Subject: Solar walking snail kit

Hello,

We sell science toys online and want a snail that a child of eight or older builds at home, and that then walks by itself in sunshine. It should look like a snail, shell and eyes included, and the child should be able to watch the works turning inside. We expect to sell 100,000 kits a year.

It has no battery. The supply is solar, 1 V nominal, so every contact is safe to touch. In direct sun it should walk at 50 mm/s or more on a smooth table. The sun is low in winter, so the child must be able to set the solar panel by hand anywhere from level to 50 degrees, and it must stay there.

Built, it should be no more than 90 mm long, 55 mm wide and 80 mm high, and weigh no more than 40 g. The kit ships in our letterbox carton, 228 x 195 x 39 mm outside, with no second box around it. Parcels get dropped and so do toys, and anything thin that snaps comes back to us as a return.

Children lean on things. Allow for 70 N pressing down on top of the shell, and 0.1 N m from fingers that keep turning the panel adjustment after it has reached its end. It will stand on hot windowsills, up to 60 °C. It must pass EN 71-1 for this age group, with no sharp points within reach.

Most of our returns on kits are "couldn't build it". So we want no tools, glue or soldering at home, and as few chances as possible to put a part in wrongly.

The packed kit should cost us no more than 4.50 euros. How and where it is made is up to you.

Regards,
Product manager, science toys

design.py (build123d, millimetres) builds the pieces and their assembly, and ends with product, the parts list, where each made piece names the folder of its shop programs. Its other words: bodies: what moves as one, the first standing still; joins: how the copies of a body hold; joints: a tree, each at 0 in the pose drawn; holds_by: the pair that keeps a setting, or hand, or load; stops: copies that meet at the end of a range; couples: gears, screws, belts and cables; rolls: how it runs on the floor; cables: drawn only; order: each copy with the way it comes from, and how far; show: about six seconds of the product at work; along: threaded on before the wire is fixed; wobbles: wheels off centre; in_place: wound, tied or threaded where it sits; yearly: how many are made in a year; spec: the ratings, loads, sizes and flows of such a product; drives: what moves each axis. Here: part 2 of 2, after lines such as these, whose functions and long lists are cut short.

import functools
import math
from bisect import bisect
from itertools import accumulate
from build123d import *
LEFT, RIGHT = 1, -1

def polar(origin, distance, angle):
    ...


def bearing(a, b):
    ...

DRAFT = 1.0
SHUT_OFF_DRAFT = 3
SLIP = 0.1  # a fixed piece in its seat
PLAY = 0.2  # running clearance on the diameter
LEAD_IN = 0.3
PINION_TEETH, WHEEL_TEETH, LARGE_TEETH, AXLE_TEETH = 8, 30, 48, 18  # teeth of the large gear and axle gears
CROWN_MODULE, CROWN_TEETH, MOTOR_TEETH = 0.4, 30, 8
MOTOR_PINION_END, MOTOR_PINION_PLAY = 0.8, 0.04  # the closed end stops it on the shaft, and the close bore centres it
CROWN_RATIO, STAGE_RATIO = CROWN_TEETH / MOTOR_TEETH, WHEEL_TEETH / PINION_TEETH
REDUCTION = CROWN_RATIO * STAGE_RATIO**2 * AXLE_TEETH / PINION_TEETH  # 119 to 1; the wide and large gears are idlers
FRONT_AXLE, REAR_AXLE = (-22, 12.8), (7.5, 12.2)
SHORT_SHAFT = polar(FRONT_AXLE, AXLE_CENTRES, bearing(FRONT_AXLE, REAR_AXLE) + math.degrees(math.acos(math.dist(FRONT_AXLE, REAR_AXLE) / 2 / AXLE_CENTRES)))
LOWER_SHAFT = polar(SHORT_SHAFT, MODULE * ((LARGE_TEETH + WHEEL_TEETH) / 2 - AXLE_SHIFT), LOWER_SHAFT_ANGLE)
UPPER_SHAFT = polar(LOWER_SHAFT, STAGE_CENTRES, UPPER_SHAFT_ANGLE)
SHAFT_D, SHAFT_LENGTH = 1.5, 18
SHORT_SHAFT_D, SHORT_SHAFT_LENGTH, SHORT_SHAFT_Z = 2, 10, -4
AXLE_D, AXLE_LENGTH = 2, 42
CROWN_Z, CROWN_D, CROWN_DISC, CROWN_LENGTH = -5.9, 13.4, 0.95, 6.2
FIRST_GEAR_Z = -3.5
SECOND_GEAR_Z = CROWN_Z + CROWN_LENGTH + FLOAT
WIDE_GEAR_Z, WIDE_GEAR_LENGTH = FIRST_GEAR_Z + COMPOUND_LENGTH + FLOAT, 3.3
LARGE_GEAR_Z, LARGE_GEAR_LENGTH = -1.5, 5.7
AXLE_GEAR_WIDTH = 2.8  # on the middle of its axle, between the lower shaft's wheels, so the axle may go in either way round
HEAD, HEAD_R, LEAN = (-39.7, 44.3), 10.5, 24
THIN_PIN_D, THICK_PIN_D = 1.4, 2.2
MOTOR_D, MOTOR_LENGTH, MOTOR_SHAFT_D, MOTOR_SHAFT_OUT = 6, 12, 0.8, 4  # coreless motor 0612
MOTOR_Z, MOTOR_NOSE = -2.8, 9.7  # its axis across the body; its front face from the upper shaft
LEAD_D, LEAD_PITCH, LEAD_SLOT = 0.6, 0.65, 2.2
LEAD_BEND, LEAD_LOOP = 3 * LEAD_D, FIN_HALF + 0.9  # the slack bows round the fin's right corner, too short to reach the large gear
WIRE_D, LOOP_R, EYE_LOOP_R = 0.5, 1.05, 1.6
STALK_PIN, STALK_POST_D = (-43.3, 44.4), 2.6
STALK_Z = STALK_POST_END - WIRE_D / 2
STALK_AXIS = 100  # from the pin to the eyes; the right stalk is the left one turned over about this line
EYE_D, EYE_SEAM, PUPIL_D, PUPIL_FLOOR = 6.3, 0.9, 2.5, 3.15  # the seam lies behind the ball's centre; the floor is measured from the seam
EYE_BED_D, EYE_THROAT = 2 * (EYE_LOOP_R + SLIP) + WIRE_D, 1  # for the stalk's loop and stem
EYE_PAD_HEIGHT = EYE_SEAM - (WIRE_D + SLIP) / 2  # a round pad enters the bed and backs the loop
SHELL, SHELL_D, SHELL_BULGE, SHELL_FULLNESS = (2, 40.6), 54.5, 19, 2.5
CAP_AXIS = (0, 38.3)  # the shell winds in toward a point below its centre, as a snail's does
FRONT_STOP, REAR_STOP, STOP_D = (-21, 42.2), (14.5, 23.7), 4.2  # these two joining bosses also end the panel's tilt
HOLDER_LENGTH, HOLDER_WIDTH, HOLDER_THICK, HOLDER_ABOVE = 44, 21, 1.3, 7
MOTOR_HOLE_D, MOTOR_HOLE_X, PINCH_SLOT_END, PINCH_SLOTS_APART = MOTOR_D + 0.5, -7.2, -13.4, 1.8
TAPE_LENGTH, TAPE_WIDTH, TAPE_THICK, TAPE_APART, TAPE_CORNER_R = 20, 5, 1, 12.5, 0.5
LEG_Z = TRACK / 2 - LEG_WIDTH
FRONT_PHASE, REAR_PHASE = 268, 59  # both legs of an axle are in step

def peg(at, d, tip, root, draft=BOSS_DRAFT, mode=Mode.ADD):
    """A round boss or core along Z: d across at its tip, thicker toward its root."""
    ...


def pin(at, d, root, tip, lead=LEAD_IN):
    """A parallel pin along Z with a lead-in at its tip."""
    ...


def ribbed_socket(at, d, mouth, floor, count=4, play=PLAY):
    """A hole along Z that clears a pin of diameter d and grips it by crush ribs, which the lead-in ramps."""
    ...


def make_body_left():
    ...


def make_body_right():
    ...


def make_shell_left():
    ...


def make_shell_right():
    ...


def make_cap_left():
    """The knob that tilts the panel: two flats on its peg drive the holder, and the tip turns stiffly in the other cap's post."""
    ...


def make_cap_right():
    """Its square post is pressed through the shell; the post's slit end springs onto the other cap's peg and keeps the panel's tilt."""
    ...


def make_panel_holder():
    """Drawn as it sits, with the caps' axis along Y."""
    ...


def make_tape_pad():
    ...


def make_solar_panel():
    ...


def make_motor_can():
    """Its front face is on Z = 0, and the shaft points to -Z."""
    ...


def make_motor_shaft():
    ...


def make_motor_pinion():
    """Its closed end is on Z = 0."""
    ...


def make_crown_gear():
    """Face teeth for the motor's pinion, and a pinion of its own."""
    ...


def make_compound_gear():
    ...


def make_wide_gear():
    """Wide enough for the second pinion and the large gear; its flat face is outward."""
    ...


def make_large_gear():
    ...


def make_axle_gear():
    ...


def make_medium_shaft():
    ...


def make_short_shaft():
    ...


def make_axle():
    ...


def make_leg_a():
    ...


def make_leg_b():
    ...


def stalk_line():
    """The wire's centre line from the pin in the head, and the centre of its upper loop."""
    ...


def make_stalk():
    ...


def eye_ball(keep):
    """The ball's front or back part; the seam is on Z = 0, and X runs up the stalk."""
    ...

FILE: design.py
@functools.cache
def make_eye_front():
    """A bed for the stalk's loop and stem, and a socket through to the pupil for the other half's pin."""
    bed = EYE_PAD_HEIGHT + WIRE_D + SLIP
    with BuildPart() as eye:
        add(eye_ball(Keep.TOP))
        with BuildSketch():
            Circle(EYE_BED_D / 2)
            Rectangle(EYE_D, EYE_THROAT, align=(Align.MAX, Align.CENTER))
        extrude(amount=bed, mode=Mode.SUBTRACT)
        ribbed_socket((0, 0), THIN_PIN_D, bed, PUPIL_FLOOR)
        peg((0, 0), PUPIL_D, PUPIL_FLOOR, EYE_D, SHUT_OFF_DRAFT, Mode.SUBTRACT)
    return eye.part


@functools.cache
def make_eye_back():
    """Its pin passes through the stalk's loop, is pressed into the other half and ends in the pupil."""
    with BuildPart() as eye:
        add(eye_ball(Keep.BOTTOM))
        peg((0, 0), EYE_BED_D - PLAY, EYE_PAD_HEIGHT, 0, DRAFT)
        pin((0, 0), THIN_PIN_D, EYE_PAD_HEIGHT, PUPIL_FLOOR + LEAD_IN)
    return eye.part


# ================================================================ where everything sits
UPRIGHT = Location((0, 0, 0), (90, 0, 0))  # stands a piece up, with its Z toward -y


def at(point=(0, 0), z=0.0, angle=0.0, side=LEFT):
    """On the right side a piece is turned over about its X."""
    return UPRIGHT * Location((*point, z), (0, 0, angle)) * Location((0, 0, 0), (90 - 90 * side, 0, 0))


def world(point, z=0.0):
    return [round(point[0], 3), round(-z, 3), round(point[1], 3)]


def meshed(centre, teeth, mate, mate_teeth, mate_angle):
    """The angle at which a gear's teeth stand in the gaps of its mate."""
    line = bearing(mate, centre)
    return (line + 180 + (line - mate_angle) * mate_teeth / teeth + 180 / teeth) % (360 / teeth)


CROWN_ANGLE = LEAN + 180 / CROWN_TEETH
FIRST_GEAR_ANGLE = meshed(LOWER_SHAFT, WHEEL_TEETH, UPPER_SHAFT, PINION_TEETH, CROWN_ANGLE)
SECOND_GEAR_ANGLE = meshed(UPPER_SHAFT, WHEEL_TEETH, LOWER_SHAFT, PINION_TEETH, FIRST_GEAR_ANGLE)
WIDE_GEAR_ANGLE = meshed(LOWER_SHAFT, WHEEL_TEETH, UPPER_SHAFT, PINION_TEETH, SECOND_GEAR_ANGLE)
LARGE_GEAR_ANGLE = meshed(SHORT_SHAFT, LARGE_TEETH, LOWER_SHAFT, WHEEL_TEETH, WIDE_GEAR_ANGLE)
MOTOR_FACE = polar(UPPER_SHAFT, MOTOR_NOSE, LEAN)
MOTOR = at(MOTOR_FACE, MOTOR_Z, LEAN) * Location((0, 0, 0), (0, 90, 0))
PANEL_SEAT = CAP_AXIS[1] + HOLDER_ABOVE + HOLDER_THICK
EYE_CENTRE, GAZE = stalk_line()[1], polar((0, 0), 1, STALK_AXIS + 90)


def leg(axle, phase, side):
    return at(axle, side * LEG_Z, phase, side)


def stalk(side):
    return at(STALK_PIN, side * STALK_Z, STALK_AXIS, side) * Location((0, 0, 0), (0, 0, -STALK_AXIS))


def eye(side):
    loop = Plane((EYE_CENTRE.X, EYE_CENTRE.Y, side * EYE_CENTRE.Z), x_dir=(*polar((0, 0), 1, STALK_AXIS), 0), z_dir=(*GAZE, 0))
    return at(STALK_PIN, side * STALK_Z) * loop.offset(-EYE_SEAM).location


def tilt_stop(boss):
    """The panel's tilt, tail down, at which the holder's underside lies on this boss of the shell."""
    lean = math.degrees(math.acos((HOLDER_ABOVE - STOP_D / 2) / math.dist(CAP_AXIS, boss)))
    return round((90 - bearing(CAP_AXIS, boss) + 180) % 360 - 180 + math.copysign(lean, -boss[0]), 1)


if __name__ == "__main__":
    assembly = Compound(children=[
        at() * make_body_right(),  # Body right-1
        at() * make_body_left(),  # Body left-1
        at() * make_shell_right(),  # Shell right-1
        at() * make_shell_left(),  # Shell left-1
        at(CAP_AXIS, side=RIGHT) * make_cap_right(),  # Cap right-1
        at(CAP_AXIS) * make_cap_left(),  # Cap left-1
        Location(world(CAP_AXIS)) * make_panel_holder(),  # Panel holder-1
        *[Location((0, side * TAPE_APART / 2, PANEL_SEAT)) * make_tape_pad() for side in (RIGHT, LEFT)],  # Tape pad
        Location((0, 0, PANEL_SEAT + TAPE_THICK)) * make_solar_panel(),  # Solar panel-1
        MOTOR * make_motor_can(),  # Motor can-1
        MOTOR * make_motor_shaft(),  # Motor shaft-1
        MOTOR * Location((0, 0, -MOTOR_SHAFT_OUT - MOTOR_PINION_END)) * make_motor_pinion(),  # Motor pinion-1
        *[at(shaft, -SHAFT_LENGTH / 2) * make_medium_shaft() for shaft in (UPPER_SHAFT, LOWER_SHAFT)],  # Medium shaft
        at(SHORT_SHAFT, SHORT_SHAFT_Z) * make_short_shaft(),  # Short shaft-1
        at(UPPER_SHAFT, CROWN_Z, CROWN_ANGLE) * make_crown_gear(),  # Crown gear-1
        at(LOWER_SHAFT, FIRST_GEAR_Z, FIRST_GEAR_ANGLE) * make_compound_gear(),  # Compound gear-1
        at(UPPER_SHAFT, SECOND_GEAR_Z, SECOND_GEAR_ANGLE) * make_compound_gear(),  # Compound gear-2
        at(LOWER_SHAFT, WIDE_GEAR_Z, WIDE_GEAR_ANGLE) * make_wide_gear(),  # Wide gear-1
        at(SHORT_SHAFT, LARGE_GEAR_Z, LARGE_GEAR_ANGLE) * make_large_gear(),  # Large gear-1
        *[at(axle, -AXLE_GEAR_WIDTH / 2, meshed(axle, AXLE_TEETH, SHORT_SHAFT, LARGE_TEETH, LARGE_GEAR_ANGLE)) * make_axle_gear() for axle in (FRONT_AXLE, REAR_AXLE)],  # Axle gear
        *[at(axle, -AXLE_LENGTH / 2) * make_axle() for axle in (FRONT_AXLE, REAR_AXLE)],  # Axle
        leg(FRONT_AXLE, FRONT_PHASE, RIGHT) * make_leg_a(),  # Leg A-1
        leg(REAR_AXLE, REAR_PHASE, LEFT) * make_leg_a(),  # Leg A-2
        leg(FRONT_AXLE, FRONT_PHASE, LEFT) * make_leg_b(),  # Leg B-1
        leg(REAR_AXLE, REAR_PHASE, RIGHT) * make_leg_b(),  # Leg B-2
        *[stalk(side) * make_stalk() for side in (LEFT, RIGHT)],  # Stalk
        *[eye(side) * make_eye_back() for side in (LEFT, RIGHT)],  # Eye back
        *[eye(side) * make_eye_front() for side in (LEFT, RIGHT)],  # Eye front
    ])


# ================================================================ product
TEAL, AMBER, WHITE = "clear #14b4b4 plastic", "clear #f2c200 plastic", "white plastic"
MOTOR_NAME = "coreless DC motor 0612, 6 x 12, shaft 0.8, 1.2 V 60 mA, 10000 rpm"
MOTOR_RPM, MOTOR_TORQUE, GEAR_EFFICIENCY = 6000, 0.04e-3, 0.55  # while walking; N m
PANEL_AMPS, SHELL_PASSES, MOTOR_IDLE_AMPS, TORQUE_PER_AMP = 0.075, 0.75, 0.01, 1.07e-3
MOTOR_STALL = (PANEL_AMPS * SHELL_PASSES - MOTOR_IDLE_AMPS) * TORQUE_PER_AMP  # the panel's current in full sun limits it
FROM_LEFT, FROM_RIGHT = [0, -1, 0], [0, 1, 0]
# each wheel-leg, its axle and the side that it goes on from
WHEEL_LEGS = [
    ("Leg B-1", "Axle-1", FROM_LEFT),
    ("Leg A-1", "Axle-1", FROM_RIGHT),
    ("Leg A-2", "Axle-2", FROM_LEFT),
    ("Leg B-2", "Axle-2", FROM_RIGHT),
]
FRONT_LEGS, REAR_LEGS = [[WHEEL_LEGS[k][0], WHEEL_LEGS[k + 1][0]] for k in (0, 2)]
MOTOR_WAY = world(polar((0, 0), 1, LEAN))
EYE_WAY = world(GAZE)


def made(material, finish, *names, **flags):
    return {name: {"folder": name.lower().replace(" ", "_"), "material": material, "finish": finish, **flags} for name in names}


def spindle(name, centre):
    return {"name": name, "type": "hinge", "on": "frame", "moves": name, "at": world(centre), "axis": FROM_LEFT}


def lead(side, finish):
    """From a solder pad under the panel, down through its pinch slot in the holder, round the fin's corner, and through the fin's pinch slot to the motor."""
    y, off = -side * PINCH_SLOTS_APART / 2, side * LEAD_PITCH / 2
    back, inward = MOTOR_NOSE + MOTOR_LENGTH, [-v for v in MOTOR_WAY]
    under_panel, drop = PANEL_SEAT + TAPE_THICK - 0.5, PINCH_SLOT_END + LEAD_PITCH + off
    wall = back + 4.2
    out = (drop, under_panel - 2 * LEAD_BEND)
    home = polar(UPPER_SHAFT, wall + LEAD_BEND + LEAD_PITCH / 2 - off, LEAN)
    turn, across = [(a + b) / 2 for a, b in zip(out, home)], math.dist(out, home) / 2
    return {"d": LEAD_D, "finish": finish, "through": [
        ["panel", [MOTOR_HOLE_X, y, under_panel], [-1, 0, 0]],
        ["panel", [drop + LEAD_BEND, y, under_panel], [-1, 0, 0]],
        ["panel", [drop, y, under_panel - LEAD_BEND], [0, 0, -1]],
        ["frame", world(out, across - LEAD_LOOP + off), FROM_RIGHT],
        ["frame", world(turn, off - LEAD_LOOP), world(polar((0, 0), 1, bearing(out, home)))],
        ["frame", world(home, MOTOR_Z - LEAD_PITCH / 2 - LEAD_BEND), FROM_LEFT],
        ["frame", world(polar(UPPER_SHAFT, wall, LEAN), MOTOR_Z - off), inward],
        ["frame", world(polar(UPPER_SHAFT, back, LEAN), MOTOR_Z - off), inward],
    ]}


product = {
    "name": "Solar walking snail kit",
    "yearly": 100000,
    "pieces": {
        **made("ABS", TEAL, "Body right", "Body left", "Cap left", "Panel holder", "Leg A", "Eye back", "Eye front"),
        **made("ABS", TEAL, "Cap right", flexible=True),  # only the two jaws of its post spring; the dish and the post's root are stiff
        **made("ABS", AMBER, "Shell right", "Shell left", "Leg B"),  # each hand of leg has its own colour
        **made("acetal (POM)", WHITE, "Motor pinion", "Crown gear", "Compound gear", "Wide gear", "Large gear", "Axle gear"),
        **made("cold-heading steel C10C", "nickel", "Medium shaft", "Short shaft"),
        **made("bolt steel 23MnB4", "nickel", "Axle"),
        **made("stainless spring steel 301", "stainless steel", "Stalk"),
        **made("foam", "white foam", "Tape pad"),
        "Solar panel": {"bought": "solar panel 28 x 19, 1 V 75 mA, resin coated", "finish": "#141c46 plastic", "material": "FR4", "grams": 1.6},
        "Motor can": {"bought": MOTOR_NAME, "finish": "nickel", "material": "steel", "grams": 1.3},
        "Motor shaft": {"bought": MOTOR_NAME, "finish": "steel", "material": "steel", "grams": 0.06},
    },
    "bodies": {
        "frame": ["Body right-1", "Body left-1"],
        "front axle": ["Axle-1", "Axle gear-1", *FRONT_LEGS],
        "rear axle": ["Axle-2", "Axle gear-2", *REAR_LEGS],
        "large gear": ["Large gear-1"],
        "wide gear": ["Wide gear-1"],
        "second gear": ["Compound gear-2"],
        "first gear": ["Compound gear-1"],
        "crown gear": ["Crown gear-1"],
        "motor": ["Motor shaft-1", "Motor pinion-1"],
        "panel": ["Panel holder-1", "Tape pad-1", "Tape pad-2", "Solar panel-1", "Cap left-1"],
    },
    # every press between mouldings, and on the motor, is on crush ribs; those on the axles are on knurls
    "joins": [
        ["Body left-1", "Body right-1", "press"],
        ["Shell right-1", "Body right-1", "press"],
        ["Shell left-1", "Body left-1", "press"],
        ["Shell left-1", "Shell right-1", "press"],
        ["Cap right-1", "Shell right-1", "press"],
        ["Cap left-1", "Panel holder-1", "press"],
        *[[f"Tape pad-{k}", other, "glue"] for k in (1, 2) for other in ("Panel holder-1", "Solar panel-1")],  # the tape's own adhesive
        ["Motor can-1", "Body right-1", "press"],
        ["Motor pinion-1", "Motor shaft-1", "press"],
        *[[f"Axle gear-{k}", f"Axle-{k}", "press"] for k in (1, 2)],
        *[[leg_copy, axle, "press"] for leg_copy, axle, way in WHEEL_LEGS],
        *[[f"Eye front-{k}", f"Eye back-{k}", "press"] for k in (1, 2)],
        ["Stalk-1", "Body left-1", "press"],
        ["Stalk-2", "Body right-1", "press"],
    ],
    "joints": [
        spindle("front axle", FRONT_AXLE),
        spindle("rear axle", REAR_AXLE),
        spindle("large gear", SHORT_SHAFT),
        spindle("wide gear", LOWER_SHAFT),
        spindle("second gear", UPPER_SHAFT),
        spindle("first gear", LOWER_SHAFT),
        spindle("crown gear", UPPER_SHAFT),
        {"name": "motor", "type": "hinge", "on": "frame", "moves": "motor", "at": world(MOTOR_FACE, MOTOR_Z), "axis": MOTOR_WAY},
        {"name": "panel tilt", "type": "hinge", "on": "frame", "moves": "panel", "at": world(CAP_AXIS), "axis": FROM_RIGHT,
         "range": [tilt_stop(FRONT_STOP), tilt_stop(REAR_STOP)], "holds_by": ["Cap left-1", "Cap right-1"]},
    ],
    "stops": [{"joint": "panel tilt", "at": tilt_stop(boss), "between": ["Panel holder-1", "Shell right-1"]} for boss in (FRONT_STOP, REAR_STOP)],
    "couples": [
        {"follows": "large gear", "drive": "front axle", "ratio": -AXLE_TEETH / LARGE_TEETH, "between": ["Large gear-1", "Axle gear-1"]},
        {"follows": "rear axle", "drive": "large gear", "ratio": -LARGE_TEETH / AXLE_TEETH, "between": ["Axle gear-2", "Large gear-1"]},
        {"follows": "wide gear", "drive": "large gear", "ratio": -LARGE_TEETH / WHEEL_TEETH, "between": ["Wide gear-1", "Large gear-1"]},
        {"follows": "second gear", "drive": "wide gear", "ratio": -STAGE_RATIO, "between": ["Compound gear-2", "Wide gear-1"]},
        {"follows": "first gear", "drive": "second gear", "ratio": -STAGE_RATIO, "between": ["Compound gear-1", "Compound gear-2"]},
        {"follows": "crown gear", "drive": "first gear", "ratio": -STAGE_RATIO, "between": ["Crown gear-1", "Compound gear-1"]},
        {"follows": "motor", "drive": "crown gear", "ratio": CROWN_RATIO, "between": ["Motor pinion-1", "Crown gear-1"]},
    ],
    "drives": [{"joint": "front axle", "by": ["Motor can-1", "Motor shaft-1"], "rated": round(MOTOR_TORQUE * REDUCTION * GEAR_EFFICIENCY, 4),
                "peak": round(MOTOR_STALL * REDUCTION * GEAR_EFFICIENCY, 4), "speed": round(MOTOR_RPM * 6 / REDUCTION)}],
    "rolls": {"along": [-1, 0, 0], "wheels": [["front axle", *FRONT_LEGS], ["rear axle", *REAR_LEGS]], "driven_by": "front axle", "wobbles": True},
    # One rail: the solar panel, 1 V and 75 mA bare or about 56 mA under the shell, feeds the motor through the red lead and back through the black.
    # There is no driver, switch, sensor or store: shade stops the snail.
    "cables": [lead(LEFT, "red plastic"), lead(RIGHT, "black plastic")],
    "order": [
        {"put": ["Body right-1"]},
        {"put": ["Stalk-2"], "in_place": "threaded"},  # in through its slot, then pushed onto its pin
        {"put": ["Medium shaft-1", "Medium shaft-2", "Short shaft-1"], "from": FROM_LEFT, "travel": 12},
        {"put": ["Crown gear-1"], "from": FROM_LEFT, "travel": 18},
        # panel and motor come wired: the motor goes through the holder's hole before the panel is taped down, and the
        # holder then hangs on the leads until the shell goes on; they are listed here as two groups
        {"group": "panel", "steps": [{"put": ["Panel holder-1"]}, {"put": ["Tape pad-1", "Tape pad-2"], "from": [0, 0, 1], "travel": 5},
                                     {"put": ["Solar panel-1"], "from": [0, 0, 1], "travel": 5}]},
        {"group": "motor", "steps": [{"put": ["Motor can-1", "Motor shaft-1"]}, {"put": ["Motor pinion-1"], "from": [-v for v in MOTOR_WAY], "travel": 6}]},
        {"put": ["@motor"], "from": FROM_LEFT, "travel": 16},
        {"put": ["Compound gear-1"], "from": FROM_LEFT, "travel": 16},
        *[step for k in (1, 2) for step in (
            {"group": f"axle {k}", "steps": [{"put": [f"Axle-{k}"]}, {"put": [f"Axle gear-{k}"], "from": FROM_LEFT, "travel": 24}]},
            {"put": [f"@axle {k}"], "from": FROM_LEFT, "travel": 44})],
        {"put": ["Compound gear-2"], "from": FROM_LEFT, "travel": 20},
        {"put": ["Wide gear-1"], "from": FROM_LEFT, "travel": 20},
        {"put": ["Large gear-1"], "from": FROM_LEFT, "travel": 22},
        {"group": "left half", "steps": [{"put": ["Body left-1"]}, {"put": ["Stalk-1"], "in_place": "threaded"}]},
        {"put": ["@left half"], "from": FROM_LEFT, "travel": 24},
        *[step for k in (1, 2) for step in (
            {"put": [f"Eye back-{k}"], "from": [-v for v in EYE_WAY], "travel": 6},
            {"put": [f"Eye front-{k}"], "from": EYE_WAY, "travel": 6})],
        {"put": ["Shell left-1"], "from": FROM_LEFT, "travel": 22},
        {"put": ["Cap left-1"], "from": FROM_LEFT, "travel": 24},
        {"put": ["@panel"], "from": FROM_RIGHT, "travel": 12},  # from where it hangs, just off the end of the peg and within the leads' reach
        {"put": ["Shell right-1"], "from": FROM_RIGHT, "travel": 22},
        {"put": ["Cap right-1"], "from": FROM_RIGHT, "travel": 24},
        *[{"put": [leg_copy], "from": way, "travel": 17} for leg_copy, axle, way in WHEEL_LEGS],
    ],
    "show": [
        {"move": {"panel tilt": 36}, "seconds": 1},
        {"move": {"front axle": 720}, "seconds": 4, "steady": True},
        {"move": {"panel tilt": 0}, "seconds": 1},
    ],
    # the mass is an estimate; the loads are a child leaning on the shell, and a fingertip turning the knob against a stop
    "spec": {"size": [81, 48, 69], "grams": 35, "volts": 1, "loads": [
        *[{"on": half, "newtons": 35, "way": [0, 0, -1], "at": world(polar(SHELL, SHELL_D / 2 - 0.3, 90), side * 3)} for half, side in (("Shell left-1", LEFT), ("Shell right-1", RIGHT))],
        {"joint": "panel tilt", "newton_metres": 0.1},
    ]},
}
